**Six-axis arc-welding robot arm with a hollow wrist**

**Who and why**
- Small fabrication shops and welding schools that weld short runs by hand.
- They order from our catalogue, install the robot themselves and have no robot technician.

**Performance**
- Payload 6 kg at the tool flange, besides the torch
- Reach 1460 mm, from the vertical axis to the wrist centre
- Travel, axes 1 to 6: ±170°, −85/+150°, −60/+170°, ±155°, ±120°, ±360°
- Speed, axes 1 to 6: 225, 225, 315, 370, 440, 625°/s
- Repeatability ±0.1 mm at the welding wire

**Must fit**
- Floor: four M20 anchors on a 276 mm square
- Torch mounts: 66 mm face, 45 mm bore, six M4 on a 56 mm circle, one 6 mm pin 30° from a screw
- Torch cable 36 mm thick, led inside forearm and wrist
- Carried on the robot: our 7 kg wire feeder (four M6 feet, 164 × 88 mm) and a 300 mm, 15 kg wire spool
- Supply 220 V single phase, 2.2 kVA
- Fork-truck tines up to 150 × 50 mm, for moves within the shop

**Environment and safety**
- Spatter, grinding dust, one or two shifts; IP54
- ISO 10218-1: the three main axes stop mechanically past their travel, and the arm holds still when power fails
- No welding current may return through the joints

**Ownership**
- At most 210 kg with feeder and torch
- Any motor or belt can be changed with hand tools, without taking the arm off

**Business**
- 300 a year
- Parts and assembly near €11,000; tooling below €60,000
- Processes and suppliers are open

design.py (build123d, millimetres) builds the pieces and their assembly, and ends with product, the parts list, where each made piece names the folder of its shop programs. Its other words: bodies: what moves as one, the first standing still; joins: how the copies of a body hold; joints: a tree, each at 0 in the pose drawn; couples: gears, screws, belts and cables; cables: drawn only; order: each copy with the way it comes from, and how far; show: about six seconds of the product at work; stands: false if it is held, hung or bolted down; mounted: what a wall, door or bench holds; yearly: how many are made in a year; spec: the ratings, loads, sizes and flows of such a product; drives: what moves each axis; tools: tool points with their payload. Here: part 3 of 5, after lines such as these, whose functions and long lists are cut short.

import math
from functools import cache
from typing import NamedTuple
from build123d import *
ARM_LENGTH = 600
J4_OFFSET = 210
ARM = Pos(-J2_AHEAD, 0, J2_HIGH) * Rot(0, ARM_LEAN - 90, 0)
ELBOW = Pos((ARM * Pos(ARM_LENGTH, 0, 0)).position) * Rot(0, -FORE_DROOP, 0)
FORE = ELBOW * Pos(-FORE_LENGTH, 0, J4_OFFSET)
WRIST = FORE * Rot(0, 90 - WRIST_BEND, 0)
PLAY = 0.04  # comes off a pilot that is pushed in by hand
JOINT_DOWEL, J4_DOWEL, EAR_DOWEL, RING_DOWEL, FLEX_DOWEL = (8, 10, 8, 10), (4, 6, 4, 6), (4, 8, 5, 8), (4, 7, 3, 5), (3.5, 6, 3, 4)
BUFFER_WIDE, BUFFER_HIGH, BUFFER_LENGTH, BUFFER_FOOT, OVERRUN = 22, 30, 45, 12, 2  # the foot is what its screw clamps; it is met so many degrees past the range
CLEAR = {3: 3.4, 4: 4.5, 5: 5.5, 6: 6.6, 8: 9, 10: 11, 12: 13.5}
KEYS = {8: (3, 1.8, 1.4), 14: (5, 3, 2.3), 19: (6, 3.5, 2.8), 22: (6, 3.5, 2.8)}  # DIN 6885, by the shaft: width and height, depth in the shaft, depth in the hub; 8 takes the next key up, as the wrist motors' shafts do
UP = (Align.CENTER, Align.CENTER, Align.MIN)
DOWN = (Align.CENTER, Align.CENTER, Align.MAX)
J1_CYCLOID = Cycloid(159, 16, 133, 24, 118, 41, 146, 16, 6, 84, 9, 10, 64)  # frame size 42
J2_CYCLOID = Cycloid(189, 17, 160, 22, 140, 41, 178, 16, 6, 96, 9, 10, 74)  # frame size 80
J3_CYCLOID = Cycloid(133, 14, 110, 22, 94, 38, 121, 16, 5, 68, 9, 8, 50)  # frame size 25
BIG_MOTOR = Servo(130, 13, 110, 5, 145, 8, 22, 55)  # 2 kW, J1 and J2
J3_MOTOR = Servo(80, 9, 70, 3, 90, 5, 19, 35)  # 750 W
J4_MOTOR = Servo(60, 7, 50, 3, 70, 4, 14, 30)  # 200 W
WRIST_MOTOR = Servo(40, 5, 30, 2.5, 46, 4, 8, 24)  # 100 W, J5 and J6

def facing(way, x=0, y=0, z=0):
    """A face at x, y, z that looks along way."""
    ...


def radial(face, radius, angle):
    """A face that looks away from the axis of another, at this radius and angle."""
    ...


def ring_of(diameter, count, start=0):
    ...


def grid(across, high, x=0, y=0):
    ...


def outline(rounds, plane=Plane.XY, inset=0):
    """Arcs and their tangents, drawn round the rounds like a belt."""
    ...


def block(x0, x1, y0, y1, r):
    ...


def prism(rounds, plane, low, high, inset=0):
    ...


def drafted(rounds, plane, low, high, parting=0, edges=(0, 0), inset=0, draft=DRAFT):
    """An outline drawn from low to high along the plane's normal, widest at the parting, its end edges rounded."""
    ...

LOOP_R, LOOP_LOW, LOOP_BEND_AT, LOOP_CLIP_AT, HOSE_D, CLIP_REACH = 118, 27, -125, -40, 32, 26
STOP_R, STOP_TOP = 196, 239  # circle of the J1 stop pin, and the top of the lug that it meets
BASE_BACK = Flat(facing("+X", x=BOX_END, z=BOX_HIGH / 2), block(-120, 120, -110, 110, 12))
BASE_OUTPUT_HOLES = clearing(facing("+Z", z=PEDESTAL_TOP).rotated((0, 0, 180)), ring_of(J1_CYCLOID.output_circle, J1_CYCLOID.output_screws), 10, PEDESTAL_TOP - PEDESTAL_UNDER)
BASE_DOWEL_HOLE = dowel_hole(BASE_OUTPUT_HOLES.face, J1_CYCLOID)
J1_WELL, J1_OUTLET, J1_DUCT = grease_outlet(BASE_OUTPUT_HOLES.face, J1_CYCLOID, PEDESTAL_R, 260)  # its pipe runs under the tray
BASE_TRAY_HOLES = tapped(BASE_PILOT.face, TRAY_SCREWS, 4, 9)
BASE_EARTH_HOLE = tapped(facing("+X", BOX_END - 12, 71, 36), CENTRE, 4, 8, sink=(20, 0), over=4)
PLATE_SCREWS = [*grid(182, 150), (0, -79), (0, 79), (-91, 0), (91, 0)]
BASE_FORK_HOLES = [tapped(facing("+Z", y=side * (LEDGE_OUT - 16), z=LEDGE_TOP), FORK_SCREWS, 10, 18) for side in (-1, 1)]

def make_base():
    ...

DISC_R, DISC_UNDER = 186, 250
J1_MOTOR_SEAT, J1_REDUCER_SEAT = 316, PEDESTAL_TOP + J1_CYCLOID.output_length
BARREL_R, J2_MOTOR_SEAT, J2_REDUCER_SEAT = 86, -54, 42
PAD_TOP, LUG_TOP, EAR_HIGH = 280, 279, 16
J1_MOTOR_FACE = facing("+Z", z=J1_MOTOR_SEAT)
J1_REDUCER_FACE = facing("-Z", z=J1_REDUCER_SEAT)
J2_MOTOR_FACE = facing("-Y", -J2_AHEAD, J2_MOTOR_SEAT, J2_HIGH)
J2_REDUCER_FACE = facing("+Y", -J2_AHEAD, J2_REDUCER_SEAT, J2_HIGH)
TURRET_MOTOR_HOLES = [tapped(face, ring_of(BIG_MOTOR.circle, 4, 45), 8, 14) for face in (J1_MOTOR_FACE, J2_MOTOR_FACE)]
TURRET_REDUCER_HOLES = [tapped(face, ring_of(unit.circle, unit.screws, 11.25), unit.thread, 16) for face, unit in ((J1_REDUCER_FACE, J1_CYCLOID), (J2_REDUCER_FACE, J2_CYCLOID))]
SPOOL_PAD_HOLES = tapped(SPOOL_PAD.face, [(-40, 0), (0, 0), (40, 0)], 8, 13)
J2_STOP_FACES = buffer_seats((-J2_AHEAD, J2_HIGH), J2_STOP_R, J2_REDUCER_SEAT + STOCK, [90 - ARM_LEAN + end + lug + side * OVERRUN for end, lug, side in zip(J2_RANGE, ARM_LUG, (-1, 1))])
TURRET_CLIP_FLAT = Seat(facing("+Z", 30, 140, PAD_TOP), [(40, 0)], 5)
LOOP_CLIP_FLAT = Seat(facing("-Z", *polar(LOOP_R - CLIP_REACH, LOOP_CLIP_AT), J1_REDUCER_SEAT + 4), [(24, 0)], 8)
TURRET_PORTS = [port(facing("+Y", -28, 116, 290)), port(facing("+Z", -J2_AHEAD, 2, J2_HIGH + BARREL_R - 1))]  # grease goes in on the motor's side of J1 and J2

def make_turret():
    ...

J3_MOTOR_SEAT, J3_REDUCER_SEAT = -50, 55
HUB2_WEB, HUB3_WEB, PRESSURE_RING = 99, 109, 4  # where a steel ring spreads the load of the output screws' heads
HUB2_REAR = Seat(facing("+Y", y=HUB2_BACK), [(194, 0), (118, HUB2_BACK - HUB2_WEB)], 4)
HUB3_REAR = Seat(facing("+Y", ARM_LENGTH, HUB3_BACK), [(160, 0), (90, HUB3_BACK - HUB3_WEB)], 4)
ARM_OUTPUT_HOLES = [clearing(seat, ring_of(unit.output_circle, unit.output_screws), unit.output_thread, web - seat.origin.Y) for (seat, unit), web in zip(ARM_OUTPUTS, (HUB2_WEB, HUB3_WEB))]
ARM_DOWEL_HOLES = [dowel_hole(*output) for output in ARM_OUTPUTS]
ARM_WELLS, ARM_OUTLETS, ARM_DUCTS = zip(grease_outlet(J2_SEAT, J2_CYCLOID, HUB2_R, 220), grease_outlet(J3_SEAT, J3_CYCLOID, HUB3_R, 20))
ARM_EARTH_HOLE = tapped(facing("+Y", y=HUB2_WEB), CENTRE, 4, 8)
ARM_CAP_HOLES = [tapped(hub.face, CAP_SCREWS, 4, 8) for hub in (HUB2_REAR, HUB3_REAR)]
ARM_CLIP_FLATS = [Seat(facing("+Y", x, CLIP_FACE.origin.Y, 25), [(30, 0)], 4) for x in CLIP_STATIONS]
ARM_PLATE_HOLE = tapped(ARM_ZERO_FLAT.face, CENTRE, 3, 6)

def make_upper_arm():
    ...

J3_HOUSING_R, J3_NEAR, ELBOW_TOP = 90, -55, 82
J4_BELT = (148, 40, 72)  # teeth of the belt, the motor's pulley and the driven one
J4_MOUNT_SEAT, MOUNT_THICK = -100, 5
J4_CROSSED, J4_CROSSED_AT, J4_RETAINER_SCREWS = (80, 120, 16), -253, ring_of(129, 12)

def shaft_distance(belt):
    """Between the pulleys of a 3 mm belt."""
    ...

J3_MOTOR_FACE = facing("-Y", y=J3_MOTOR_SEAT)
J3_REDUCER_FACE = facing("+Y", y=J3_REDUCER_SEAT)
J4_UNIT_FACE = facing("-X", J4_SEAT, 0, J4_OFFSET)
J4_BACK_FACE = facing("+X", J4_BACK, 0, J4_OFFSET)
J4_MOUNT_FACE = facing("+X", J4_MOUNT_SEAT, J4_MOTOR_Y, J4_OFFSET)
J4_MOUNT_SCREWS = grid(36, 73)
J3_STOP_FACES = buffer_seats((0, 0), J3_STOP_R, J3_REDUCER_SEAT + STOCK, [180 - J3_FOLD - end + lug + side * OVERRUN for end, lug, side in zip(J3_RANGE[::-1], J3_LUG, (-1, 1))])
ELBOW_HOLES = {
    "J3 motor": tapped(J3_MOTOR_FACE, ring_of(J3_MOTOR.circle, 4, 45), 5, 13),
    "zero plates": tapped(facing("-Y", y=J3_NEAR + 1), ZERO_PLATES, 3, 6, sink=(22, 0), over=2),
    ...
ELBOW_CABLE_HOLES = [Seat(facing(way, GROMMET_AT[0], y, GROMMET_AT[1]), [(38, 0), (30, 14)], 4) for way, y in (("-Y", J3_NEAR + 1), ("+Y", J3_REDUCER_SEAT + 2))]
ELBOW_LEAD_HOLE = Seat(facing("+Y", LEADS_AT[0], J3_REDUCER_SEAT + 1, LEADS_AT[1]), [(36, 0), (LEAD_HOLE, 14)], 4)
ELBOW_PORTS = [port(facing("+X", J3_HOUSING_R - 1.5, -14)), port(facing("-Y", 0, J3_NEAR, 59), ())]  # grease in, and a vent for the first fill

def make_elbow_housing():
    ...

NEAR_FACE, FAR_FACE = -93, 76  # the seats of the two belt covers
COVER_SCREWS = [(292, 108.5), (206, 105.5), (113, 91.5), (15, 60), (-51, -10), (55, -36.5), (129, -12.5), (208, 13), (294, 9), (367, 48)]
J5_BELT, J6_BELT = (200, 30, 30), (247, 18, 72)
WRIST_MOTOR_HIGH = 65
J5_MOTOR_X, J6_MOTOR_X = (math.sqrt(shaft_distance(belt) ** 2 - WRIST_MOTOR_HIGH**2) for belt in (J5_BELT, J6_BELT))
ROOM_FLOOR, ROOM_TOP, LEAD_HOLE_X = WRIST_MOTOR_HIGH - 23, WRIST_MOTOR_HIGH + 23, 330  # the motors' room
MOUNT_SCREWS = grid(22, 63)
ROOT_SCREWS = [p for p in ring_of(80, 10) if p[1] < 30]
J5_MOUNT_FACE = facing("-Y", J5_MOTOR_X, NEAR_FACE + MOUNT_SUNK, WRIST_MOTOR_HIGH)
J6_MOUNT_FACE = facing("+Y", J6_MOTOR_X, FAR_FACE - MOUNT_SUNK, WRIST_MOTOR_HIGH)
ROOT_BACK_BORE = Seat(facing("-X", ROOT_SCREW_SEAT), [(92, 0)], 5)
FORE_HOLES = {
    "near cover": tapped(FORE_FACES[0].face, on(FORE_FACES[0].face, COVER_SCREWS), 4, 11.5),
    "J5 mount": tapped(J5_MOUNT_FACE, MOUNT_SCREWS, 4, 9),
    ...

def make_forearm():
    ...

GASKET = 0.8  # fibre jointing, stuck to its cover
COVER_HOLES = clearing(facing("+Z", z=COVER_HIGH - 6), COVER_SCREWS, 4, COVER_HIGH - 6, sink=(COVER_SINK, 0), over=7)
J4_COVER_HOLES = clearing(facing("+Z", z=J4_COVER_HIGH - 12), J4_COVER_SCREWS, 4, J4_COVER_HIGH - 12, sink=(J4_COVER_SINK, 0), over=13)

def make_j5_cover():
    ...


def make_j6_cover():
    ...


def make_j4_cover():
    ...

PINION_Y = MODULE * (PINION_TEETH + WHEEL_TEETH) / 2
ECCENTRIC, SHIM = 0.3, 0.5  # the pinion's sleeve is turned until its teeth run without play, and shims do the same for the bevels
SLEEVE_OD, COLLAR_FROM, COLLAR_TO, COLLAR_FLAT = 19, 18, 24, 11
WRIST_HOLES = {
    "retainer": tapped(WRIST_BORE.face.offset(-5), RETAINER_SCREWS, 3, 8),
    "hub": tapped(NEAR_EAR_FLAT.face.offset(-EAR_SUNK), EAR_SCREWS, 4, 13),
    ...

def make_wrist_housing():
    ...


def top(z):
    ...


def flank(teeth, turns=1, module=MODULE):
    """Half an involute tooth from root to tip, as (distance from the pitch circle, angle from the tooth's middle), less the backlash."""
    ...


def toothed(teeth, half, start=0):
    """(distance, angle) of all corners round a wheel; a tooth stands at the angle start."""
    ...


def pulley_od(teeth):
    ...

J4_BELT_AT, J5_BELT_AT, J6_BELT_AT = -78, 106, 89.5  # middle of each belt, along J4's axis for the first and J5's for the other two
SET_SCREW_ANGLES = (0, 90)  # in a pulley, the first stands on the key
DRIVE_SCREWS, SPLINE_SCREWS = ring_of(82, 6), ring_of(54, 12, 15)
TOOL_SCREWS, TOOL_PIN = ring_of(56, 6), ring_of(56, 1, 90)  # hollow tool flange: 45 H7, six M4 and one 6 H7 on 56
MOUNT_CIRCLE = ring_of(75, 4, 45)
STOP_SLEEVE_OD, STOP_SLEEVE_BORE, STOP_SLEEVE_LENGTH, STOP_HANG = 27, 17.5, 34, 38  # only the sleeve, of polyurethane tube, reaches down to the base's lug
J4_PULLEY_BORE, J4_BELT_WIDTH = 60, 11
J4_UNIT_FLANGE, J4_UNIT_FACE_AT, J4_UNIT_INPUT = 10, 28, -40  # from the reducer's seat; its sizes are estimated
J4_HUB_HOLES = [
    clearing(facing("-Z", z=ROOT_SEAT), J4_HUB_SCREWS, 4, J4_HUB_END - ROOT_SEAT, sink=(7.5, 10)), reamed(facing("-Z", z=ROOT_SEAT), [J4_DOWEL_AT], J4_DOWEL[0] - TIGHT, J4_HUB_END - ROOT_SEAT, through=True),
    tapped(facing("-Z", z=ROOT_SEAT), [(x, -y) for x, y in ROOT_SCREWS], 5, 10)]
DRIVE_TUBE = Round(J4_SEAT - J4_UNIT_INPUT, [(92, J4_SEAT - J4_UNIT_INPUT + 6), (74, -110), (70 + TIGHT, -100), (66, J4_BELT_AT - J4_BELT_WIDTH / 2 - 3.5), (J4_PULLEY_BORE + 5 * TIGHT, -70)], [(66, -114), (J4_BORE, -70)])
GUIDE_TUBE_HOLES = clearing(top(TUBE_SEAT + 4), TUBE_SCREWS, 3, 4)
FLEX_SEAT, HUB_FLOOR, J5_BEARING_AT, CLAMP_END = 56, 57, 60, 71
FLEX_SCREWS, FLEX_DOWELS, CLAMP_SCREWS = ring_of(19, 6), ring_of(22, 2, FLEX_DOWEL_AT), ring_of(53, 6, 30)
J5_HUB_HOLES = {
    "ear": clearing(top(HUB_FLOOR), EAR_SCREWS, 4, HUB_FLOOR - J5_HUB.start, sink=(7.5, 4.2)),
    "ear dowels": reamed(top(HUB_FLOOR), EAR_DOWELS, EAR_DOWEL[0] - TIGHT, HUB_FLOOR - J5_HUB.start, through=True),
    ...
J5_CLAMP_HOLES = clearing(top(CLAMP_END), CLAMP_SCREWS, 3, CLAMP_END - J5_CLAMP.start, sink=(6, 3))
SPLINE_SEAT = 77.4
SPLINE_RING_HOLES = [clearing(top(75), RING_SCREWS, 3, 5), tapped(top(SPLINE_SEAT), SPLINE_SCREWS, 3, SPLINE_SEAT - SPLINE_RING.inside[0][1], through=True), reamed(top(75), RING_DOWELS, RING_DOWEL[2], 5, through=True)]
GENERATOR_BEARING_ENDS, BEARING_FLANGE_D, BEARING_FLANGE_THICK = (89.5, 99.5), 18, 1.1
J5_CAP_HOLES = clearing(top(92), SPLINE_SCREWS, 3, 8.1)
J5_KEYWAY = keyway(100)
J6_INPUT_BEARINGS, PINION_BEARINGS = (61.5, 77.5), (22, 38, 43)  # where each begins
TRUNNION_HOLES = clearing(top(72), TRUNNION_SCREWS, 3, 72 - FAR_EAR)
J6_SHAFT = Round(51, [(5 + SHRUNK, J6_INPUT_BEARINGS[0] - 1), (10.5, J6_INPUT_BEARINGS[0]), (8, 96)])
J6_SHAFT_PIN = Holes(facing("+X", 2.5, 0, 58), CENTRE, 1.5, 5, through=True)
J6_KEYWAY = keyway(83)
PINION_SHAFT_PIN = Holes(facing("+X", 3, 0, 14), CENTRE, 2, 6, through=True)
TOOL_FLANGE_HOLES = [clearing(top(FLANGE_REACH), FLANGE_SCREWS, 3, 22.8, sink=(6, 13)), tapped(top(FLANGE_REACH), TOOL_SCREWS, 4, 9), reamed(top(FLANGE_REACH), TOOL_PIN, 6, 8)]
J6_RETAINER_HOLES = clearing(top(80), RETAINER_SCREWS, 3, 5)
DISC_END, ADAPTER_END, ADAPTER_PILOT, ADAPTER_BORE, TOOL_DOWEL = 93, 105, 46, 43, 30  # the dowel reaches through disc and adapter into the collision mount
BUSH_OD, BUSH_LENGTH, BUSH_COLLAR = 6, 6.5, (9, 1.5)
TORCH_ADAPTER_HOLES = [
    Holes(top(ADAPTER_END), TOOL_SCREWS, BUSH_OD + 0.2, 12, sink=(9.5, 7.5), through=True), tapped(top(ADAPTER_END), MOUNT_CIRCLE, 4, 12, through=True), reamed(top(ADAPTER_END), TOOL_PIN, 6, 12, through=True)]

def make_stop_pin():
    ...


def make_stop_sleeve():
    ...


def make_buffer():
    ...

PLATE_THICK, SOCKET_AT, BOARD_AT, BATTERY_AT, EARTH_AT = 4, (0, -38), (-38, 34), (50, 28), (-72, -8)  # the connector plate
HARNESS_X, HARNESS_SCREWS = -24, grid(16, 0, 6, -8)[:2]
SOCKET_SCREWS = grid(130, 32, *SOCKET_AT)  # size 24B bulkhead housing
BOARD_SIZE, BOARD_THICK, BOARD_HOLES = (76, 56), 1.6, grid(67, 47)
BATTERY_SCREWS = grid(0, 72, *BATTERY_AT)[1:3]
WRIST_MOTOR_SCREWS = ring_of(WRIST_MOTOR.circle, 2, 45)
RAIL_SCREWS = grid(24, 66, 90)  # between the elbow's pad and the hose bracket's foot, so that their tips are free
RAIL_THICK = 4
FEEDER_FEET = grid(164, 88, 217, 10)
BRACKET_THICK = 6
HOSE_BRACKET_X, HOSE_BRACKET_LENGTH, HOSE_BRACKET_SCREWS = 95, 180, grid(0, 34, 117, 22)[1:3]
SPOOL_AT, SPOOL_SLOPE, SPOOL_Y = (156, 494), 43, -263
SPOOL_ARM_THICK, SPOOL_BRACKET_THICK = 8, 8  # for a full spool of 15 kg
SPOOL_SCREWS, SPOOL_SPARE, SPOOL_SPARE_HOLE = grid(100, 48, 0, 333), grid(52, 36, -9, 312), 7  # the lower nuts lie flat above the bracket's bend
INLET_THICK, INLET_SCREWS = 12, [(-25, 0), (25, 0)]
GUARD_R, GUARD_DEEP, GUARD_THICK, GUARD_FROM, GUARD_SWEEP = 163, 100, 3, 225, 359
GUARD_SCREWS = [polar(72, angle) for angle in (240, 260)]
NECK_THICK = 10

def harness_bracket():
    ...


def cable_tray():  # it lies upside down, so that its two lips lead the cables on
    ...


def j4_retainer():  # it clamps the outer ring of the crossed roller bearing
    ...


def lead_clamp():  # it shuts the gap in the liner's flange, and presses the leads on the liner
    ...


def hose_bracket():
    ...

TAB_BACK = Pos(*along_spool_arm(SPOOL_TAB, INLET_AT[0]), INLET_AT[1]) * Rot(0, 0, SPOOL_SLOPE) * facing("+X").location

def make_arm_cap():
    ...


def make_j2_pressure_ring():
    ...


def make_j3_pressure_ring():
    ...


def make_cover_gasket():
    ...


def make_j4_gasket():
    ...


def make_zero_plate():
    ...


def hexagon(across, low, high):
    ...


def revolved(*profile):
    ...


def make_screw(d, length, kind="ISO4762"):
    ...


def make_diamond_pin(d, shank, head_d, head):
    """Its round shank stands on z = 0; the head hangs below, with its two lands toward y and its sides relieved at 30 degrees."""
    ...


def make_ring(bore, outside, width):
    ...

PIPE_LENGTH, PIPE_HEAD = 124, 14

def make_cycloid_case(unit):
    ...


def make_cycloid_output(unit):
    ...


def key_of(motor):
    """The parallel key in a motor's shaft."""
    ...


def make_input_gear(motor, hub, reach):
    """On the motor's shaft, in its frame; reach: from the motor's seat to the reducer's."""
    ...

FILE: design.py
def make_circular_spline():
    with BuildPart() as ring:
        add(make_ring(43.3, 60 - PLAY, 6.5))
        with Locations(*SPLINE_SCREWS):
            Hole(1.75)
    return ring.part


FLEX_BOSS, FLEX_FLOOR = FLEX_SEAT - SPLINE_SEAT, 4.5


def make_flexspline():
    low = FLEX_BOSS
    with BuildPart() as cup:
        add(revolved((5.5, low), (13.58, low), (13.58, low + 1.8), (19.4, low + 1.8), (21.2, low + 3.6), (21.2, -0.5), (21.45, 0), (21.45, 6.5), (20.65, 6.5), (20.65, low + 3.9), (19.1, low + 2.4), (13.58, low + 2.4), (13.58, low + FLEX_FLOOR), (5.5, low + FLEX_FLOOR)))
        with Locations(*FLEX_SCREWS):
            Hole(CLEAR[5] / 2)
        with Locations(*FLEX_DOWELS):
            Hole(FLEX_DOWEL[2] / 2)
    return cup.part


GENERATOR_SCREWS = [radial(top(8.6), 9.5, angle) for angle in SET_SCREW_ANGLES]


def make_wave_generator():
    with BuildPart() as plug:
        add(revolved((4, 0.6), (20.55, 0.6), (20.55, 6.2), (18.9, 6.2), (18.9, 4), (16.5, 4), (16.5, 6.2), (9.4, 6.2), (9.4, 11.1), (4, 11.1)))
        with Locations(*GENERATOR_SCREWS):
            Hole(1.5, 6.5)
    return plug.part


BEVEL_MODULE, BEVEL_TEETH, BEVEL_FACE = 1, (14, 28), 5


def bevel_gear(teeth, mate, bore, hub_end, pin, shaft):
    """Straight teeth on the pitch cone, its apex at the origin; pin: the cross hole of the shaft that stands at this place."""
    cone, length = math.atan2(teeth, mate), BEVEL_MODULE / 2 * math.hypot(teeth, mate)
    star = [(math.tan(cone + math.atan(h / length)), a) for h, a in toothed(teeth, flank(teeth / math.cos(cone), 1 / math.cos(cone), BEVEL_MODULE))]
    at = lambda along, out: (along * math.sin(cone) + out * math.cos(cone), along * math.cos(cone) - out * math.sin(cone))
    toe, heel = length - BEVEL_FACE, length
    with BuildPart() as gear:
        add(revolved(at(toe, -2), at(toe, 1), at(heel, 1.2), at(heel, -2)))
        add(Solid.make_loft([Wire.make_polygon([(z * s * math.cos(a), z * s * math.sin(a), z) for s, a in star]) for z in (2, 18)], ruled=True), mode=Mode.INTERSECT)
        back = at(heel, -2)
        add(revolved((bore / 2, at(toe, -1)[1]), at(toe, -1), at(heel, -1.3), back, (min(back[0], 5.25), back[1] + 0.2), (min(back[0], 5.25), hub_end), (bore / 2, hub_end)))
        Hole(bore / 2)
        with Locations(shaft * pin.face.location):
            Cylinder(pin.d / 2, 20, mode=Mode.SUBTRACT)
    return gear.part


def make_bevel_pinion():
    return bevel_gear(*BEVEL_TEETH, 5, J6_SHAFT.outside[0][1] - PINION_Y, J6_SHAFT_PIN, BEVEL_PINION.inverse() * J6_INPUT)


def make_bevel_wheel():
    return bevel_gear(*BEVEL_TEETH[::-1], 6, PINION_BEARINGS[0], PINION_SHAFT_PIN, Location())


# ---------------------------------------------------------------- belts and pulleys, 3 mm round tooth
class Pulley(NamedTuple):
    """Flanged, with a keyway and two set screws; one that is too small for these has them in a hub."""
    teeth: int
    bore: float
    belt: float
    hub: tuple = ()


J4_PULLEY, J4_DRIVEN = Pulley(J4_BELT[1], J4_MOTOR.shaft, J4_BELT_WIDTH), Pulley(J4_BELT[2], J4_PULLEY_BORE, J4_BELT_WIDTH)
J5_PULLEY, J6_MOTOR_PULLEY, J6_PULLEY = Pulley(J5_BELT[1], 8, 6), Pulley(J6_BELT[1], 8, 6, (23, 7)), Pulley(J6_BELT[2], 8, 6)


def set_screw_mouths(wheel):
    """The large pulley of J4 is pressed on, and has none."""
    radius, z = (wheel.hub[0] / 2, -wheel.belt / 2 - 2 - wheel.hub[1] / 2) if wheel.hub else (pulley_od(wheel.teeth) / 2, 0)
    return [radial(top(z), radius, angle) for angle in SET_SCREW_ANGLES if wheel.bore in KEYS]


@cache
def make_pulley(wheel):
    r, half = pulley_od(wheel.teeth) / 2, wheel.belt / 2 + 1
    hub, length = wheel.hub or (wheel.bore + 2.5, 1.5)
    with BuildPart() as pulley:
        with BuildSketch():
            Circle(r)
            with PolarLocations(r - 0.35, wheel.teeth):
                Circle(0.95, mode=Mode.SUBTRACT)
            with PolarLocations(r + 0.65, wheel.teeth):  # the grooves' flared mouths
                Circle(1.3, mode=Mode.SUBTRACT)
        extrude(amount=half, both=True)
        with Locations((0, 0, -half - 0.5), (0, 0, half + 0.5)):
            Cylinder(r + 2, 1)
        with Locations((0, 0, -half - 1)):
            Cylinder(hub / 2, length, align=DOWN)
        Hole(wheel.bore / 2)
        if wheel.bore in KEYS:
            width, _, depth = KEYS[wheel.bore]
            Box(wheel.bore / 2 + depth, width, 40, align=(Align.MIN, Align.CENTER, Align.CENTER), mode=Mode.SUBTRACT)
        for mouth in set_screw_mouths(wheel):
            with Locations(mouth.offset(1)):
                Hole(1.5, max(r, hub / 2) + 1)
    return pulley.part


def make_belt(belt, width):
    """The driven pulley stands at the origin, the motor's on the x axis."""
    count, c = belt[0], shaft_distance(belt)
    r2, r1 = (3 * n / math.tau for n in belt[1:])
    a = math.asin((r1 - r2) / c)
    run, wrap = c * math.cos(a), r2 * (math.pi - 2 * a)

    def point(s, h):
        s %= 3 * count
        if s < run:
            return (r1 + h) * math.sin(a) + s * math.cos(a), (r1 + h) * math.cos(a) - s * math.sin(a)
        if s < run + wrap:
            t = math.pi / 2 - a - (s - run) / r2
            return c + (r2 + h) * math.cos(t), (r2 + h) * math.sin(t)
        if s < 2 * run + wrap:
            s -= run + wrap
            return c + (r2 + h) * math.sin(a) - s * math.cos(a), -(r2 + h) * math.cos(a) - s * math.sin(a)
        t = a - math.pi / 2 - (s - 2 * run - wrap) / r1
        return (r1 + h) * math.cos(t), (r1 + h) * math.sin(t)

    with BuildPart() as loop:
        with BuildSketch():
            add(Face(outline([(0, 0, r1 + 0.8), (c, 0, r2 + 0.8)])))
            teeth = [point(run + wrap / 2 + 3 * k + s, h) for k in range(count) for s, h in ((-0.85, -0.33), (-0.45, -1.45), (0.45, -1.45), (0.85, -0.33))]
            Polygon(*teeth[::-1], align=None, mode=Mode.SUBTRACT)
        extrude(amount=width / 2, both=True)
    return loop.part


# ---------------------------------------------------------------- servo motors; z = 0 on the flange's face, the shaft below
MOTOR_LENGTHS = {BIG_MOTOR: (128, 152, 190), J3_MOTOR: (84, 112, 140), J4_MOTOR: (68, 100, 124), WRIST_MOTOR: (58, 88, 108)}  # to the end of frame, brake, encoder
MOTOR_SCREW = {BIG_MOTOR: 4, J3_MOTOR: 3, J4_MOTOR: 3}


class Plug(NamedTuple):
    """An angled plug on a large motor."""
    face: Plane
    length: float
    radius: float


ENCODER_PLUG, POWER_PLUG = Plug(facing("+X", 45, 0, 171), 67, 12), Plug(facing("+X", 65, 0, 140), 87, 14)
PLUG_THREAD, PLUG_TAIL = 20, 40
SMALL_THREAD, SMALL_PLUG = 17, 16  # the plugs of the other motors
SMALL_TAIL = facing("+Y", y=SMALL_PLUG, z=11)  # where the leads leave the angled one


def motor_sockets(motor):
    """Power and encoder; a wrist motor has one socket for both."""
    (end, _, encoder), f = MOTOR_LENGTHS[motor], motor.frame
    return [facing("-Y", y=-f / 2 - 5, z=z) for z in ((36,) if motor == WRIST_MOTOR else (end + 11, encoder - 11))]


def socket_blocks(motor):
    with BuildPart() as blocks:
        with Locations(*motor_sockets(motor)):
            Box(SMALL_THREAD + 4, SMALL_THREAD + 4, 9, align=DOWN)
            Hole(SMALL_THREAD / 2, 5)
    return blocks.part


def motor_screws(motor):
    return WRIST_MOTOR_SCREWS if motor == WRIST_MOTOR else ring_of(motor.circle, 4, 45)


def motor_section(motor):
    """A square frame, its corners hollowed for the screws."""
    with BuildSketch() as section:
        Rectangle(motor.frame, motor.frame)
        with PolarLocations(motor.circle / 2 + motor.thread, 4, 45):
            Circle(2 * motor.thread, mode=Mode.SUBTRACT)
    return section.sketch


@cache
def make_motor_frame(motor):
    end, f = MOTOR_LENGTHS[motor][0], motor.frame
    with BuildPart() as frame:
        with BuildSketch():
            Rectangle(f, f)
            Circle(min(0.68 * f, motor.circle / 2 + motor.thread + 0.5), mode=Mode.INTERSECT)
            with Locations(*motor_screws(motor)):
                Circle(CLEAR[motor.thread] / 2, mode=Mode.SUBTRACT)
        extrude(amount=motor.flange)
        Cylinder((motor.pilot - PLAY) / 2, motor.pilot_length, align=DOWN)
        if motor == BIG_MOTOR:  # round, with cooling ribs and four tie rods
            Cylinder(57, end, align=UP)
            with BuildSketch(top(56)):
                with PolarLocations(59, 60):
                    Rectangle(8, 2.6)
            extrude(amount=62)
            with Locations((0, 0, motor.flange)):
                with PolarLocations(55, 4, 22):
                    Cylinder(8, 50, align=UP)
        else:
            extrude(motor_section(motor), amount=end)
        if motor == J4_MOTOR:  # two flutes along each side
            with BuildSketch(top(motor.flange)):
                with PolarLocations(f / 2, 4):
                    with Locations((0, -13), (0, 13)):
                        Circle(1)
            extrude(amount=end, mode=Mode.SUBTRACT)
        if motor == WRIST_MOTOR:
            add(socket_blocks(motor))
        with Locations((0, 0, motor.flange + 4)):
            Cylinder(0.4 * f, end, align=UP, mode=Mode.SUBTRACT)
        Hole(motor.shaft / 2 + 1.05)
    return frame.part


@cache
def make_motor_stator(motor):
    end, f = MOTOR_LENGTHS[motor][0], motor.frame
    return revolved((0.24 * f, motor.flange + 8), (0.4 * f, motor.flange + 8), (0.4 * f, end - 4), (0.24 * f, end - 4))


@cache
def make_motor_rotor(motor):
    """Shaft, magnets, brake disc and code disc."""
    (end, brake, encoder), f, r = MOTOR_LENGTHS[motor], motor.frame, motor.shaft / 2
    with BuildPart() as rotor:
        with BuildSketch(Plane.XZ):
            for radius, low, high in ((r, -motor.shaft_length, encoder - 8), (r + 1, -motor.pilot_length, brake), (0.24 * f - 0.5, motor.flange + 4.1, end - 0.1), (0.3 * f, end + 9, end + 13), (0.2 * f, encoder - 10, encoder - 8)):
                with Locations((0, low)):
                    Rectangle(radius, high - low, align=Align.MIN)
        revolve(axis=Axis.Z)
        add(key_of(motor))
        if motor.shaft > 15:
            with Locations(facing("-Z", z=-motor.shaft_length)):
                Hole(3, 16)
    return rotor.part


@cache
def motor_cover_screws(motor):
    """Where the heads of the screws of brake and encoder bear."""
    (_, brake, encoder), f = MOTOR_LENGTHS[motor], motor.frame
    if motor == BIG_MOTOR:
        return [top(brake).location * Pos(x, y) for x, y in ring_of(106, 4) + ring_of(96, 4, 60)]
    side = [facing("+X", f / 2, y, brake).location for y in (-15, 15) if motor == J4_MOTOR]
    return [top(encoder).location * Pos(x, y) for x, y in ring_of(0.8 * f, 4, 45) if motor != WRIST_MOTOR] + side


def make_motor_screw(motor):
    return make_screw(MOTOR_SCREW[motor], 4, "ISO7380")


@cache
def make_motor_end(motor):
    """The housing of brake and encoder."""
    (end, brake, encoder), f = MOTOR_LENGTHS[motor], motor.frame
    with BuildPart() as rear:
        if motor == BIG_MOTOR:
            add(revolved((0, end), (61, end), (61, brake - 3), (58, brake), (0, brake)))
            add(drafted([(0, 0, 41), (41, -14, 4), (41, 14, 4)], Plane.XY, brake, encoder, brake, (0, 2), draft=0))  # the encoder's cover runs out to its socket
            with Locations((52, 0, end + 12)):  # socket of the power plug
                Box(26, 34, 24)
            with Locations(ENCODER_PLUG.face, POWER_PLUG.face):
                Hole(PLUG_THREAD / 2, 7)
        else:
            extrude(top(end) * motor_section(motor), amount=(brake if motor == J3_MOTOR else encoder) - end)
            if motor == J3_MOTOR:
                add(revolved((0, brake), (39, brake), (38, encoder - 2), (36, encoder), (0, encoder)))
            if motor != WRIST_MOTOR:
                add(socket_blocks(motor))
        for place in motor_cover_screws(motor):
            with Locations(place):
                Hole(MOTOR_SCREW[motor] / 2, 5)
        with Locations((0, 0, end + 8.7)):
            Cylinder(0.3 * f + 0.5, 4.6, align=UP, mode=Mode.SUBTRACT)
        with Locations((0, 0, brake + 0.2)):
            Cylinder(0.26 * f, encoder - brake - 3, align=UP, mode=Mode.SUBTRACT)
        with Locations((0, 0, end)):
            Cylinder(motor.shaft / 2 + 1.05, brake - end + 1, align=UP, mode=Mode.SUBTRACT)
    return rear.part


def make_motor_plug(plug):
    r = plug.radius
    with BuildPart() as angled:
        Cylinder(PLUG_THREAD / 2, 6, align=DOWN)
        Cylinder(r, plug.length, align=UP)
        with Locations((0, 0, 14), (0, 0, 36)):  # coupling nut and shell nut
            Cylinder(r + 2.5, 13)
        with Locations((0, 0, plug.length)):
            Sphere(r + 1)
        with Locations(facing("-X", z=plug.length)):
            Cylinder(r - 0.5, PLUG_TAIL, align=UP)
    return angled.part


@cache
def make_small_plug():
    r = SMALL_THREAD / 2
    return revolved((0, -4.5), (r, -4.5), (r, 0), (r + 1.5, 0), (r + 1.5, 8), (r, 9), (r - 1, SMALL_PLUG), (0, SMALL_PLUG))


def make_angled_plug():
    with BuildPart() as plug:
        add(make_small_plug())
        with Locations(SMALL_TAIL):
            Cylinder(4.5, SMALL_PLUG, align=DOWN)
    return plug.part


# ---------------------------------------------------------------- base electrics
def make_base_socket():
    with BuildPart() as socket:
        with BuildSketch():
            RectangleRounded(140, 43, 4)
            with Locations(*grid(130, 32)):
                Circle(CLEAR[4] / 2, mode=Mode.SUBTRACT)
        extrude(amount=4)
        with BuildSketch():
            RectangleRounded(119, 42, 5)
        extrude(amount=28)
        Box(104, 32, 18, align=DOWN)
        with Locations((0, 0, 28)):
            Box(110, 34, 20, mode=Mode.SUBTRACT)
            with GridLocations(8, 8, 12, 3):
                Cylinder(1.5, 36, mode=Mode.SUBTRACT)
        with Locations((0, -25, 20)):  # locking lever
            Box(112, 8, 5)
    return socket.part


def make_battery_box():
    with BuildPart() as box:
        with BuildSketch():
            RectangleRounded(30, 82, 4)
            with Locations((0, 36), (0, -36)):
                Circle(CLEAR[3] / 2, mode=Mode.SUBTRACT)
        extrude(amount=2)
        with BuildSketch():
            RectangleRounded(52, 60, 3)
        extrude(amount=19)
    return box.part


# ---------------------------------------------------------------- wire feeder, in the elbow's frame
FEEDER_FROM, FEEDER_TO, FEEDER_LOW, FEEDER_TOP, FEEDER_NEAR, FEEDER_FAR = 113, 320, 140, 312, -53, 88
RAIL_SEAT = ELBOW_TOP + 8
FEEDER_SEAT = RAIL_SEAT + RAIL_THICK
WINDOW_AT, LATCH_AT = (217, 226), (217, 187)
FEEDER_SOCKET, LATCH_FACE = facing("-X", FEEDER_FROM, 68, 280), facing("-Y", LATCH_AT[0], FEEDER_NEAR, LATCH_AT[1])


def make_feeder_case():
    with BuildPart() as case:
        add(prism(block(26, FEEDER_FAR, FEEDER_LOW, FEEDER_TOP - 2, 8), Plane.YZ, FEEDER_FROM, FEEDER_TO))  # motor side
        add(prism(block(FEEDER_NEAR + 2, 40, FEEDER_LOW, 262, 3), Plane.YZ, FEEDER_FROM + 2, FEEDER_TO - 2))
        add(prism(block(FEEDER_NEAR - 1, 26, FEEDER_LOW + 4, 270, 3), Plane.YZ, FEEDER_FROM + 6, FEEDER_TO - 6), mode=Mode.SUBTRACT)
        with Locations(*((x, y, FEEDER_LOW) for x, y in FEEDER_FEET)):  # insulating feet
            Cylinder(12, FEEDER_LOW - FEEDER_SEAT, align=DOWN)
        with Locations(facing("-Z", z=FEEDER_SEAT)):
            with Locations(*((x, -y) for x, y in FEEDER_FEET)):
                Hole(3, 14)
        with Locations((FEEDER_FROM + 36, 40, FEEDER_TOP - 2), (FEEDER_TO - 50, 40, FEEDER_TOP - 2)):  # hinges
            Box(40, 26, 9, align=UP)
        with Locations(facing("+X", FEEDER_TO - 2, 0, J4_OFFSET)):  # wire inlet
            Cylinder(15, 30, align=UP)
        with Locations(facing("-X", FEEDER_FROM, 46, 250)):  # gas valve
            Cylinder(14, 38, align=UP)
        with Locations(FEEDER_SOCKET):
            Hole(PLUG_THREAD / 2, 7)
    return case.part


def feeder_window():
    with BuildSketch(facing("-Y", y=FEEDER_NEAR)) as window:
        with Locations(WINDOW_AT):
            RectangleRounded(132, 64, 10)
        with Locations(LATCH_AT):
            Circle(23, mode=Mode.SUBTRACT)
    return window.sketch


def make_feeder_door():
    with BuildPart() as door:
        with BuildSketch(Plane.YZ.offset(FEEDER_FROM)):
            Polygon((FEEDER_NEAR, FEEDER_LOW), (FEEDER_NEAR + 2, FEEDER_LOW), (FEEDER_NEAR + 2, 262), (26, 262), (26, FEEDER_TOP), (FEEDER_NEAR + 18, FEEDER_TOP), (FEEDER_NEAR, FEEDER_TOP - 18), align=None)
        extrude(amount=FEEDER_TO - FEEDER_FROM, dir=(1, 0, 0))
        with Locations((FEEDER_FROM + 2, FEEDER_NEAR + 2, 250)):
            Box(FEEDER_TO - FEEDER_FROM - 4, 80, 43, align=Align.MIN, mode=Mode.SUBTRACT)
        with Locations((FEEDER_FROM, FEEDER_NEAR, FEEDER_LOW), (FEEDER_TO - 2, FEEDER_NEAR, FEEDER_LOW)):
            Box(2, 26, 125, align=Align.MIN)
        extrude(feeder_window(), amount=-2, mode=Mode.SUBTRACT)
        with Locations(LATCH_FACE):
            Hole(8)
    return door.part


def make_feeder_window():
    with BuildPart() as pane:
        extrude(feeder_window(), amount=-2)
    return pane.part


def make_feeder_latch():
    with BuildPart() as latch:
        Cylinder(16, 4, align=UP)
        Box(6, 28, 14, align=UP)
        Cylinder(8, 8, align=DOWN)
    return latch.part


def make_feeder_drive():
    """Four 30 mm rolls and their pressure arms."""
    with BuildPart() as drive:
        with Locations(facing("-Y", WINDOW_AT[0], 26, J4_OFFSET)):
            Box(170, 96, 18, align=UP)
            with GridLocations(84, 30, 2, 2):
                Cylinder(14.8, 40, align=UP)
                Cylinder(7, 48, align=UP)
            with Locations((-42, 40), (42, 40)):
                Box(60, 14, 38, align=UP)
            with Locations((0, 20)):
                Box(18, 70, 46, align=UP)
    return drive.part


def make_feeder_outlet():
    with BuildPart() as outlet:
        with Locations(facing("-X", FEEDER_FROM + 2, 0, J4_OFFSET)):
            add(hexagon(36, 0, 30))
            with Locations((0, 36)):  # welding current
                Cylinder(8, 20, align=UP)
            with Locations((0, 24)):
                Box(14, 24, 5, align=UP)
    return outlet.part


def make_feeder_plug():
    return revolved((0, -6), (PLUG_THREAD / 2, -6), (PLUG_THREAD / 2, 0), (13, 0), (13, 18), (10, 20), (10, 40), (6, 46), (6, 60), (0, 60))


# ---------------------------------------------------------------- spool hub and wire inlet; z = 0 on the face that they bear on
SPINDLE_STUD = 25


def make_spool_spindle():
    return revolved((0, -SPINDLE_STUD), (6, -SPINDLE_STUD), (6, 0), (66, 0), (66, 3), (10, 3), (10, 124), (0, 124))


def make_spool_drum():
    with BuildPart() as drum:
        add(revolved((10.1, 3), (58, 3), (58, 9), (25, 9), (25, 117.9), (10.1, 117.9)))
        with BuildSketch(top(112)):  # hand nut, 103 from the flange for a 300 mm spool
            Circle(39)
            with PolarLocations(54, 6):
                Circle(19, mode=Mode.SUBTRACT)
            Circle(19.5, mode=Mode.SUBTRACT)
        extrude(amount=16)
    return drum.part


def make_wire_inlet():
    return revolved((1.5, -34), (5, -34), (5, -24), (6, -24), (6, 0), (9, 0), (9, 16), (1.5, 16))


# ---------------------------------------------------------------- torch; z from the wrist centre
BAND_END, COLLAR_END, HOLDER_END = 152, 202, 293
NECK_STRAIGHT, NECK_BEND, NECK_R, NOZZLE_FROM, NOZZLE_LENGTH = 72, 32, 70, 28, 84
NECK_TIP = Pos(NECK_R, 0, HOLDER_END + NECK_STRAIGHT) * Rot(0, NECK_BEND, 0) * Pos(-NECK_R, 0, NOZZLE_FROM)


def make_collision_mount():
    with BuildPart() as mount:
        add(make_ring(39, 86, BAND_END - ADAPTER_END).moved(Pos(Z=ADAPTER_END)))
        with Locations(*((x, y, BAND_END) for x, y in MOUNT_CIRCLE)):
            Hole(CLEAR[4] / 2)
        with Locations(top(ADAPTER_END)):
            Cylinder(ADAPTER_PILOT / 2, 3.5, align=UP, mode=Mode.SUBTRACT)
            with Locations(*TOOL_PIN):
                Cylinder(3, 8, align=UP, mode=Mode.SUBTRACT)
    return mount.part


def make_mount_collar():
    with BuildPart() as collar:
        add(revolved((19.5, BAND_END), (42.5, BAND_END), (42.5, BAND_END + 12), (41, BAND_END + 14), (33, BAND_END + 14), (33, COLLAR_END), (19.5, COLLAR_END)))
        with Locations(*((x, y, BAND_END + 14) for x, y in MOUNT_CIRCLE)):
            CounterBoreHole(CLEAR[4] / 2, 3.8, 11, 14)
    return collar.part


def make_torch_neck():
    z = COLLAR_END
    with BuildPart() as neck:
        ribs = [p for k in range(3) for p in ((29 - k, z + 36 + 10 * k), (30.5 - k, z + 39 + 10 * k), (28 - k, z + 43 + 10 * k))]
        add(revolved((0, z), (32, z), *ribs, (22, z + 66), (21, HOLDER_END - 3), (18, HOLDER_END), (0, HOLDER_END)))
        with BuildLine(Plane.XZ) as path:
            stem = Line((0, HOLDER_END), (0, HOLDER_END + NECK_STRAIGHT))
            bend = JernArc(stem @ 1, stem % 1, NECK_R, -NECK_BEND)
            Line(bend @ 1, bend @ 1 + (bend % 1) * NOZZLE_FROM)
        with BuildSketch(top(HOLDER_END)):
            Circle(9.5)
        sweep(path=path.line)
    return neck.part


def make_torch_nozzle():
    return revolved((0, 0), (11.5, 0), (11.5, 24), (10.5, 25), (10.5, NOZZLE_LENGTH - 20), (8, NOZZLE_LENGTH), (6.5, NOZZLE_LENGTH), (8.5, NOZZLE_LENGTH - 22), (3, NOZZLE_LENGTH - 24), (2, NOZZLE_LENGTH), (0, NOZZLE_LENGTH))


# ---------------------------------------------------------------- places; z of each runs along its axis
FLIP = Rot(180, 0, 0)
WORLD = Location()


def at(frame, face, above=0):
    return frame * face.offset(above).location


def seats(frame, holes, above=0):
    """Where the heads of the screws in these holes bear."""
    return [at(frame, holes.face, above) * Pos(x, y) for x, y in holes.at]


def round_of(place, points, z=0):
    return [place * Pos(x, y, z) for x, y in points]


J1_CASE, J2_CASE, J3_CASE = at(WORLD, J1_REDUCER_FACE), at(WORLD, J2_REDUCER_FACE), at(ELBOW, J3_REDUCER_FACE)
J1_OUTPUT, J2_OUTPUT, J3_OUTPUT = J1_CASE * Rot(0, 0, 180), at(ARM, facing("+Y", y=J2_REDUCER_SEAT)), at(ARM, facing("+Y", ARM_LENGTH, J3_REDUCER_SEAT))
J1_MOTOR_AT, J2_MOTOR_AT, J3_MOTOR_AT = at(WORLD, J1_MOTOR_FACE), at(WORLD, J2_MOTOR_FACE), at(ELBOW, J3_MOTOR_FACE)
J4_AXIS, J4_UNIT, J4_RIM = at(ELBOW, facing("+X", z=J4_OFFSET)), at(ELBOW, J4_UNIT_FACE), at(ELBOW, J4_BACK_FACE)
NEAR, FAR = at(FORE, facing("-Y")), at(FORE, facing("+Y"))  # J5, on the forearm
J4_BEARING = at(ELBOW, facing("-X", J4_CROSSED_AT, 0, J4_OFFSET))
NEAR_HUB, FAR_HUB = at(WRIST, facing("-Y")), at(WRIST, facing("+Y"))  # J5, on the wrist
J6_AXIS, PINION_AXIS = at(WRIST, facing("-Z")), at(WRIST, facing("-Z", y=PINION_Y))
SLEEVE_AXIS = PINION_AXIS * Pos(ECCENTRIC, 0)
J4_MOUNT, J5_MOUNT, J6_MOUNT = at(ELBOW, J4_MOUNT_FACE), at(FORE, J5_MOUNT_FACE), at(FORE, J6_MOUNT_FACE)
J4_MOTOR_AT, J5_MOTOR_AT, J6_MOTOR_AT = J4_MOUNT * Rot(0, 180, 0), J5_MOUNT * FLIP * Rot(0, 0, 90), J6_MOUNT * FLIP * Rot(0, 0, 90)

# Each belt's x runs from the driven pulley to the motor's; pulleys and shafts stand in step with its teeth.
J4_RUN = J4_AXIS * Rot(0, 0, 180)
J5_RUN = NEAR * Rot(0, 0, math.degrees(math.atan2(WRIST_MOTOR_HIGH, J5_MOTOR_X)))
J6_RUN = FAR * Rot(0, 0, -math.degrees(math.atan2(WRIST_MOTOR_HIGH, J6_MOTOR_X)))
J6_INPUT = J6_RUN * Rot(0, 0, 180 / J6_BELT[2])
BEVEL_PINION = FAR_HUB * Pos(Z=PINION_Y) * Rot(0, 0, 90 + 180 / BEVEL_TEETH[0])
BEVEL_PINS = [at(J6_INPUT, J6_SHAFT_PIN.face, 2.5), at(PINION_AXIS, PINION_SHAFT_PIN.face, 2)]
KEYS_AT = [at(shaft, slot.face) * Pos(0, sum(z for _, z, _ in slot.rounds) / 2) for shaft, slot in ((J5_RUN, J5_KEYWAY), (J6_INPUT, J6_KEYWAY))]
GENERATOR_BEARINGS = [NEAR * Pos(Z=GENERATOR_BEARING_ENDS[0]), NEAR * Pos(Z=GENERATOR_BEARING_ENDS[1]) * FLIP]
SHAFT_BEARINGS = [FAR * Pos(Z=z) for z in J6_INPUT_BEARINGS]
J4_ROTOR, J5_ROTOR, J6_ROTOR = (run * Pos(shaft_distance(belt), 0, seat) * FLIP for run, belt, seat in ((J4_RUN, J4_BELT, J4_MOUNT_SEAT), (J5_RUN, J5_BELT, -J5_MOUNT_FACE.origin.Y), (J6_RUN, J6_BELT, J6_MOUNT_FACE.origin.Y)))
J4_PULLEYS = [J4_RUN * Pos(x, 0, J4_BELT_AT) for x in (shaft_distance(J4_BELT), 0)]
J5_PULLEYS = [J5_RUN * Pos(x, 0, J5_BELT_AT) for x in (shaft_distance(J5_BELT), 0)]
J6_PULLEYS = [J6_RUN * Pos(shaft_distance(J6_BELT), 0, J6_BELT_AT), J6_INPUT * Pos(Z=J6_BELT_AT)]

PLATE = at(WORLD, BASE_BACK.face)
BOARD = PLATE * Pos(*BOARD_AT, -10) * FLIP
SPOOL_ARM = at(WORLD, facing("-Y", y=SPOOL_Y))
SPOOL = SPOOL_ARM * Pos(*SPOOL_AT, SPOOL_ARM_THICK)
INLET = SPOOL_ARM * TAB_BACK * Pos(Z=-SPOOL_ARM_THICK)
HOSE_BRACKET = ELBOW * Pos(Z=ELBOW_TOP) * FLIP
HARNESS_BRACKET = PLATE * FLIP
EARTHS = [PLATE * Pos(*EARTH_AT) * FLIP, at(WORLD, BASE_EARTH_HOLE.face) * Rot(0, 0, 90), at(ARM, ARM_EARTH_HOLE.face)]
HARNESS_CLIP = at(WORLD, TURRET_CLIP_FLAT.face) * Rot(0, 0, 90)
CLIPS = [
    *(at(ARM, flat.face) * Rot(0, 0, 90) for flat in ARM_CLIP_FLATS),
    at(HOSE_BRACKET, hose_bracket().drilled[0].face) * Rot(0, 0, 180),
    at(HARNESS_BRACKET, harness_bracket().drilled[0].face, -BRACKET_THICK) * FLIP,
    at(WORLD, LOOP_CLIP_FLAT.face) * Rot(0, 0, -LOOP_CLIP_AT),
]
FORK_SIDES = (Rot(0, 0, 180), WORLD)  # a pocket on either ledge

ZERO_SEATS = [*seats(ELBOW, ELBOW_HOLES["zero plates"]), *seats(ARM, ARM_PLATE_HOLE)]
CAPS = [at(ARM, hub.face) for hub in (HUB2_REAR, HUB3_REAR)]
NIPPLES = [*(at(WORLD, mouth.face) for mouth in TURRET_PORTS), at(ELBOW, ELBOW_PORTS[0].face)]
GREASE_PIPE = at(WORLD, J1_OUTLET.face)
GREASE_PLUGS = [GREASE_PIPE * Pos(Z=PIPE_LENGTH), *(at(ARM, mouth.face) for mouth in ARM_OUTLETS), at(ELBOW, ELBOW_PORTS[1].face), at(WRIST, WRIST_HOLES["grease"].face)]
JOINT_DOWELS = [*seats(WORLD, BASE_DOWEL_HOLE), *(seats(ARM, hole)[0] for hole in ARM_DOWEL_HOLES)]
INSULATING_BUSHES = seats(J6_AXIS, TORCH_ADAPTER_HOLES[0], -TORCH_ADAPTER_HOLES[0].sink[1])
PRESSURE_RINGS = [at(ARM, rear.face, -rear.steps[-1][1]) for rear in (HUB2_REAR, HUB3_REAR)]
BUFFERS = [*(at(WORLD, face) for face in J2_STOP_FACES), *(at(ELBOW, face) for face in J3_STOP_FACES)]
STOP_CAP, CAP_WASHER = Pos(-STOP_R, 0, LUG_TOP), (8.4, 30, 2)
PLATE_WASHERS, PLATE_WASHER = seats(ELBOW, ELBOW_HOLES["feeder"], RAIL_SEAT - ELBOW_TOP), (6.4, 12, 1.6)
J3_PLUGS, J4_PLUGS = ([at(place, face) for face in motor_sockets(motor)] for place, motor in ((J3_MOTOR_AT, J3_MOTOR), (J4_MOTOR_AT, J4_MOTOR)))
WRIST_PLUGS = [at(place, *motor_sockets(WRIST_MOTOR)) for place in (J5_MOTOR_AT, J6_MOTOR_AT)]
TRUNK_CIRCLE, TRUNK_CABLES = 22, (10, 10, 10, 8, 8, 10)  # J1 power, the arm's power and signals, the encoders of J1 and J2, J2 power
GROMMETS = [place * Rot(0, 0, 90) for place in (*(cap * Pos(Z=2) for cap in CAPS), *(at(ELBOW, hole.face) for hole in ELBOW_CABLE_HOLES))]
LEAD_GROMMETS, LEAD_CIRCLE = [FORE * Pos(LEAD_HOLE_X, 0, ROOM_FLOOR), at(ELBOW, ELBOW_LEAD_HOLE.face)], 8
GENERATOR_END = J5_RUN * Pos(Z=SPLINE_SEAT + 0.6) * FLIP
GEAR_ENDS = [place * Pos(Z=-motor.shaft_length - 12) * FLIP for place, motor in ((J1_MOTOR_AT, BIG_MOTOR), (J2_MOTOR_AT, BIG_MOTOR), (J3_MOTOR_AT, J3_MOTOR))]


def set_screws(place, wheel):
    """One on the key, one on the shaft."""
    width, depth, _ = KEYS[wheel.bore]
    z = set_screw_mouths(wheel)[0].origin.Z
    return (3, 6, "ISO4026"), [at(place, radial(top(z), wheel.bore / 2 + tip, angle), 6) for tip, angle in zip((width - depth, 0), SET_SCREW_ANGLES)]


def output_screws(place, unit, web):
    return round_of(place, ring_of(unit.output_circle, unit.output_screws), unit.output_length + web)


# What each set of screws holds: (thread, length), places. All but the covers' go in with threadlocker.
# Those of the joints and drives are class 12.9; where head or thread bears on aluminium (A356, aged to T6), they get the torque of class 8.8.
# The output screws of J2 and J3 bear on steel and get their full torque: by friction alone they hold 1900 and 860 N m.
SCREWS = {
    "J1 case": ((6, 30), seats(WORLD, TURRET_REDUCER_HOLES[0], J1_CYCLOID.flange)),
    "J1 output": ((10, 35), output_screws(J1_OUTPUT, J1_CYCLOID, BASE_OUTPUT_HOLES.depth)),
    "J1 motor": ((8, 25), seats(WORLD, TURRET_MOTOR_HOLES[0], BIG_MOTOR.flange)),
    "J1 gear": ((6, 25), [GEAR_ENDS[0] * Pos(Z=1)]),
    "stop pin": ((8, 16, "ISO7380"), [STOP_CAP * Pos(Z=CAP_WASHER[2])]),
    "J2 stops": ((6, 20), [place * Pos(Z=BUFFER_FOOT) for place in BUFFERS[:2]]),
    "J3 stops": ((6, 20), [place * Pos(Z=BUFFER_FOOT) for place in BUFFERS[2:]]),
    "J2 case": ((6, 30), seats(WORLD, TURRET_REDUCER_HOLES[1], J2_CYCLOID.flange)),
    "J2 output": ((10, 35), output_screws(J2_OUTPUT, J2_CYCLOID, ARM_OUTPUT_HOLES[0].depth + PRESSURE_RING)),
    "J2 motor": ((8, 25), seats(WORLD, TURRET_MOTOR_HOLES[1], BIG_MOTOR.flange)),
    "J2 gear": ((6, 25), [GEAR_ENDS[1] * Pos(Z=1)]),
    "J3 case": ((5, 25), seats(ELBOW, ELBOW_HOLES["J3 reducer"], J3_CYCLOID.flange)),
    "J3 output": ((8, 35), output_screws(J3_OUTPUT, J3_CYCLOID, ARM_OUTPUT_HOLES[1].depth + PRESSURE_RING)),
    "J3 motor": ((5, 20), seats(ELBOW, ELBOW_HOLES["J3 motor"], J3_MOTOR.flange)),
    "J3 gear": ((6, 25), [GEAR_ENDS[2] * Pos(Z=1)]),
    "arm caps": ((4, 8), [place for holes in ARM_CAP_HOLES for place in seats(ARM, holes, 2)]),
    "zero plates": ((3, 6, "ISO7380"), [place * Pos(Z=2) for place in ZERO_SEATS[:2]]),
    "J2 zero plate": ((3, 6, "ISO7380"), [ZERO_SEATS[2] * Pos(Z=2)]),
    "J4 housing": ((4, 20), seats(ELBOW, ELBOW_HOLES["J4 reducer"], J4_UNIT_FLANGE)),
    "J4 retainer": ((4, 16), round_of(J4_BEARING, J4_RETAINER_SCREWS, j4_retainer().thick)),
    "J4 hub": ((4, 25), seats(J4_AXIS, J4_HUB_HOLES[0], -J4_HUB_HOLES[0].sink[1])),
    "drive tube": ((3, 12), round_of(J4_AXIS, DRIVE_SCREWS, DRIVE_TUBE.outside[0][1])),
    "J4 mount": ((4, 12), round_of(J4_MOUNT, J4_MOUNT_SCREWS, MOUNT_THICK)),
    "J4 motor": ((4, 12), round_of(J4_MOTOR_AT, motor_screws(J4_MOTOR), J4_MOTOR.flange)),
    "J4 pulley": set_screws(J4_PULLEYS[0], J4_PULLEY),
    "J4 cover": ((4, 30), seats(J4_RIM, J4_COVER_HOLES, GASKET)),
    "guide tube": ((3, 12), seats(J4_AXIS, GUIDE_TUBE_HOLES, 2)[2:]),
    "lead clamp": ((3, 16), seats(J4_AXIS, GUIDE_TUBE_HOLES, 2 + lead_clamp().thick)[:2]),
    "root": ((5, 20), round_of(at(FORE, ROOT_BACK_BORE.face) * Rot(0, 0, 180), ROOT_SCREWS)),
    "J5 mount": ((4, 12), round_of(J5_MOUNT, MOUNT_SCREWS, MOUNT_THICK)),
    "J5 motor": ((4, 10), round_of(J5_MOTOR_AT, WRIST_MOTOR_SCREWS, WRIST_MOTOR.flange)),
    "J5 pulley": set_screws(J5_PULLEYS[0], J5_PULLEY),
    "J5 wheel": set_screws(J5_PULLEYS[1], J5_PULLEY),
    "J5 hub": ((4, 20), seats(NEAR_HUB, J5_HUB_HOLES["ear"], -J5_HUB_HOLES["ear"].sink[1])),
    "J5 clamp": ((3, 8), seats(NEAR_HUB, J5_CLAMP_HOLES, -J5_CLAMP_HOLES.sink[1])),
    "flexspline": ((5, 16), seats(NEAR_HUB, J5_HUB_HOLES["flexspline"], FLEX_FLOOR)),
    "spline ring": ((3, 12), seats(NEAR, SPLINE_RING_HOLES[0])),
    "J5 cap": ((3, 20), seats(NEAR, J5_CAP_HOLES)),
    "wave generator": ((3, 6, "ISO4026"), [at(J5_RUN * Pos(Z=SPLINE_SEAT), face) for face in GENERATOR_SCREWS]),
    "generator end": ((4, 6), [GENERATOR_END * Pos(Z=0.8)]),
    "J5 cover": ((4, 30), round_of(NEAR, COVER_SCREWS, GASKET - NEAR_FACE + COVER_HOLES.depth)),
    "J6 mount": ((4, 12), round_of(J6_MOUNT, MOUNT_SCREWS, MOUNT_THICK)),
    "J6 motor": ((4, 10), round_of(J6_MOTOR_AT, WRIST_MOTOR_SCREWS, WRIST_MOTOR.flange)),
    "J6 pulley": set_screws(J6_PULLEYS[0], J6_MOTOR_PULLEY),
    "J6 wheel": set_screws(J6_PULLEYS[1], J6_PULLEY),
    "trunnion": ((3, 20), seats(FAR_HUB, TRUNNION_HOLES)),
    "sleeve": ((4, 12, "ISO4026"), seats(WRIST, WRIST_HOLES["sleeve"], ECCENTRIC + COLLAR_FLAT + 12 - WRIST_HOLES["sleeve"].face.origin.X)),
    "support ring": ((3, 8), seats(FORE, FORE_HOLES["support ring"], 2)),
    "J6 cover": ((4, 30), seats(FORE, FORE_HOLES["far cover"], GASKET + COVER_HOLES.depth)),
    "J6 retainer": ((3, 12), seats(J6_AXIS, J6_RETAINER_HOLES)),
    "tool flange": ((3, 16), seats(J6_AXIS, TOOL_FLANGE_HOLES[0], -TOOL_FLANGE_HOLES[0].sink[1])),
    "adapter": ((4, 16), [bush * Pos(Z=BUSH_COLLAR[1]) for bush in INSULATING_BUSHES]),
    "torch": ((4, 60), round_of(J6_AXIS, MOUNT_CIRCLE, BAND_END + 3)),
    "connector plate": ((4, 12), round_of(PLATE, PLATE_SCREWS, PLATE_THICK)),
    "socket": ((4, 8), round_of(PLATE, SOCKET_SCREWS, PLATE_THICK + 4)),
    "earth": ((4, 6), [EARTHS[0] * Pos(Z=1.3)]),
    "base earth": ((4, 8), [EARTHS[1] * Pos(Z=1.3)]),
    "arm earth": ((4, 8), [EARTHS[2] * Pos(Z=1.3)]),
    "harness bracket": ((4, 10), [place * FLIP for place in round_of(PLATE, HARNESS_SCREWS, -BRACKET_THICK)]),
    "harness clip": ((6, 8), [CLIPS[3] * Pos(Z=2)]),
    "loop clip": ((6, 10), [CLIPS[4] * Pos(Z=2)]),
    "tray": ((4, 10), seats(WORLD, BASE_TRAY_HOLES, cable_tray().thick)),
    "board": ((3, 6), round_of(BOARD, BOARD_HOLES, BOARD_THICK)),
    "battery": ((3, 6), [place * FLIP for place in round_of(PLATE, BATTERY_SCREWS, -2)]),
    "fork pocket": ((10, 25), seats(WORLD, BASE_FORK_HOLES[0], NECK_THICK)),
    "far pocket": ((10, 25), seats(WORLD, BASE_FORK_HOLES[1], NECK_THICK)),
    "spool bracket": ((8, 20), seats(WORLD, SPOOL_PAD_HOLES, SPOOL_BRACKET_THICK)),
    "spool arm": ((8, 25, "ISO7380"), round_of(SPOOL_ARM, SPOOL_SCREWS, SPOOL_ARM_THICK)),
    "guard": ((4, 8, "ISO7380"), round_of(SPOOL, GUARD_SCREWS, GUARD_THICK + 0.8)),
    "inlet": ((5, 20), round_of(INLET, INLET_SCREWS, SPOOL_ARM_THICK)),
    "feeder plate": ((6, 20), [place * Pos(Z=PLATE_WASHER[2]) for place in PLATE_WASHERS]),
    "feeder rail": ((6, 12), round_of(ELBOW, RAIL_SCREWS, FEEDER_SEAT)),
    "feeder": ((6, 16), [place * FLIP for place in round_of(ELBOW, FEEDER_FEET, RAIL_SEAT)]),
    "hose bracket": ((5, 12), [place * FLIP for place in round_of(ELBOW, HOSE_BRACKET_SCREWS, ELBOW_TOP - BRACKET_THICK)]),
    "arm clips": ((6, 10), [clip * Pos(Z=2) for clip in CLIPS[:2]]),
    "turret clip": ((6, 10), [HARNESS_CLIP * Pos(Z=2)]),
    "elbow clip": ((6, 8), [CLIPS[2] * Pos(Z=2)]),
}


def screw_places(*size):
    return [place for kind, places in SCREWS.values() if kind == size for place in places]


if __name__ == "__main__":
    big_motors, wrist_motors = (J1_MOTOR_AT, J2_MOTOR_AT), (J5_MOTOR_AT, J6_MOTOR_AT)
    assembly = Compound(children=[
        WORLD * make_base(),  # Base-1
        WORLD * make_turret(),  # Turret-1
        ARM * make_upper_arm(),  # Upper arm-1
        ELBOW * make_elbow_housing(),  # Elbow housing-1
        FORE * make_forearm(),  # Forearm-1
        WRIST * make_wrist_housing(),  # Wrist housing-1
        NEAR * Pos(Z=GASKET - NEAR_FACE) * make_j5_cover(),  # J5 cover-1
        FAR * Pos(Z=GASKET + FAR_FACE) * make_j6_cover(),  # J6 cover-1
        J4_RIM * Pos(Z=GASKET) * make_j4_cover(),  # J4 cover-1
        *[NEAR * Pos(Z=z) * make_cover_gasket() for z in (-NEAR_FACE, -FAR_FACE - GASKET)],  # Cover gasket
        J4_RIM * make_j4_gasket(),  # J4 gasket-1
        *[place * make_ring(4.3, 9, 0.8) for place in (GENERATOR_END, *round_of(SPOOL, GUARD_SCREWS, GUARD_THICK))],  # Washer
        *[place * make_arm_cap() for place in CAPS],  # Arm cap
        *[place * make_zero_plate() for place in ZERO_SEATS],  # Zero plate
        Pos(-STOP_R, 0, DISC_UNDER - STOP_HANG) * make_stop_pin(),  # Stop pin-1
        Pos(-STOP_R, 0, DISC_UNDER - STOP_HANG) * make_stop_sleeve(),  # Stop sleeve-1
        STOP_CAP * make_ring(*CAP_WASHER),  # Stop washer-1
        *[place * make_buffer() for place in BUFFERS],  # Buffer
        *[place * make_diamond_pin(*JOINT_DOWEL) for place in JOINT_DOWELS],  # Joint dowel
        PRESSURE_RINGS[0] * make_j2_pressure_ring(),  # J2 pressure ring-1
        PRESSURE_RINGS[1] * make_j3_pressure_ring(),  # J3 pressure ring-1
        J1_CASE * make_cycloid_case(J1_CYCLOID),  # Main reducer case-1
        J1_OUTPUT * make_cycloid_output(J1_CYCLOID),  # Main reducer carrier-1
        J1_MOTOR_AT * make_input_gear(BIG_MOTOR, 35, J1_MOTOR_SEAT - J1_REDUCER_SEAT),  # Main input gear-1
        J2_CASE * make_cycloid_case(J2_CYCLOID),  # J2 reducer case-1
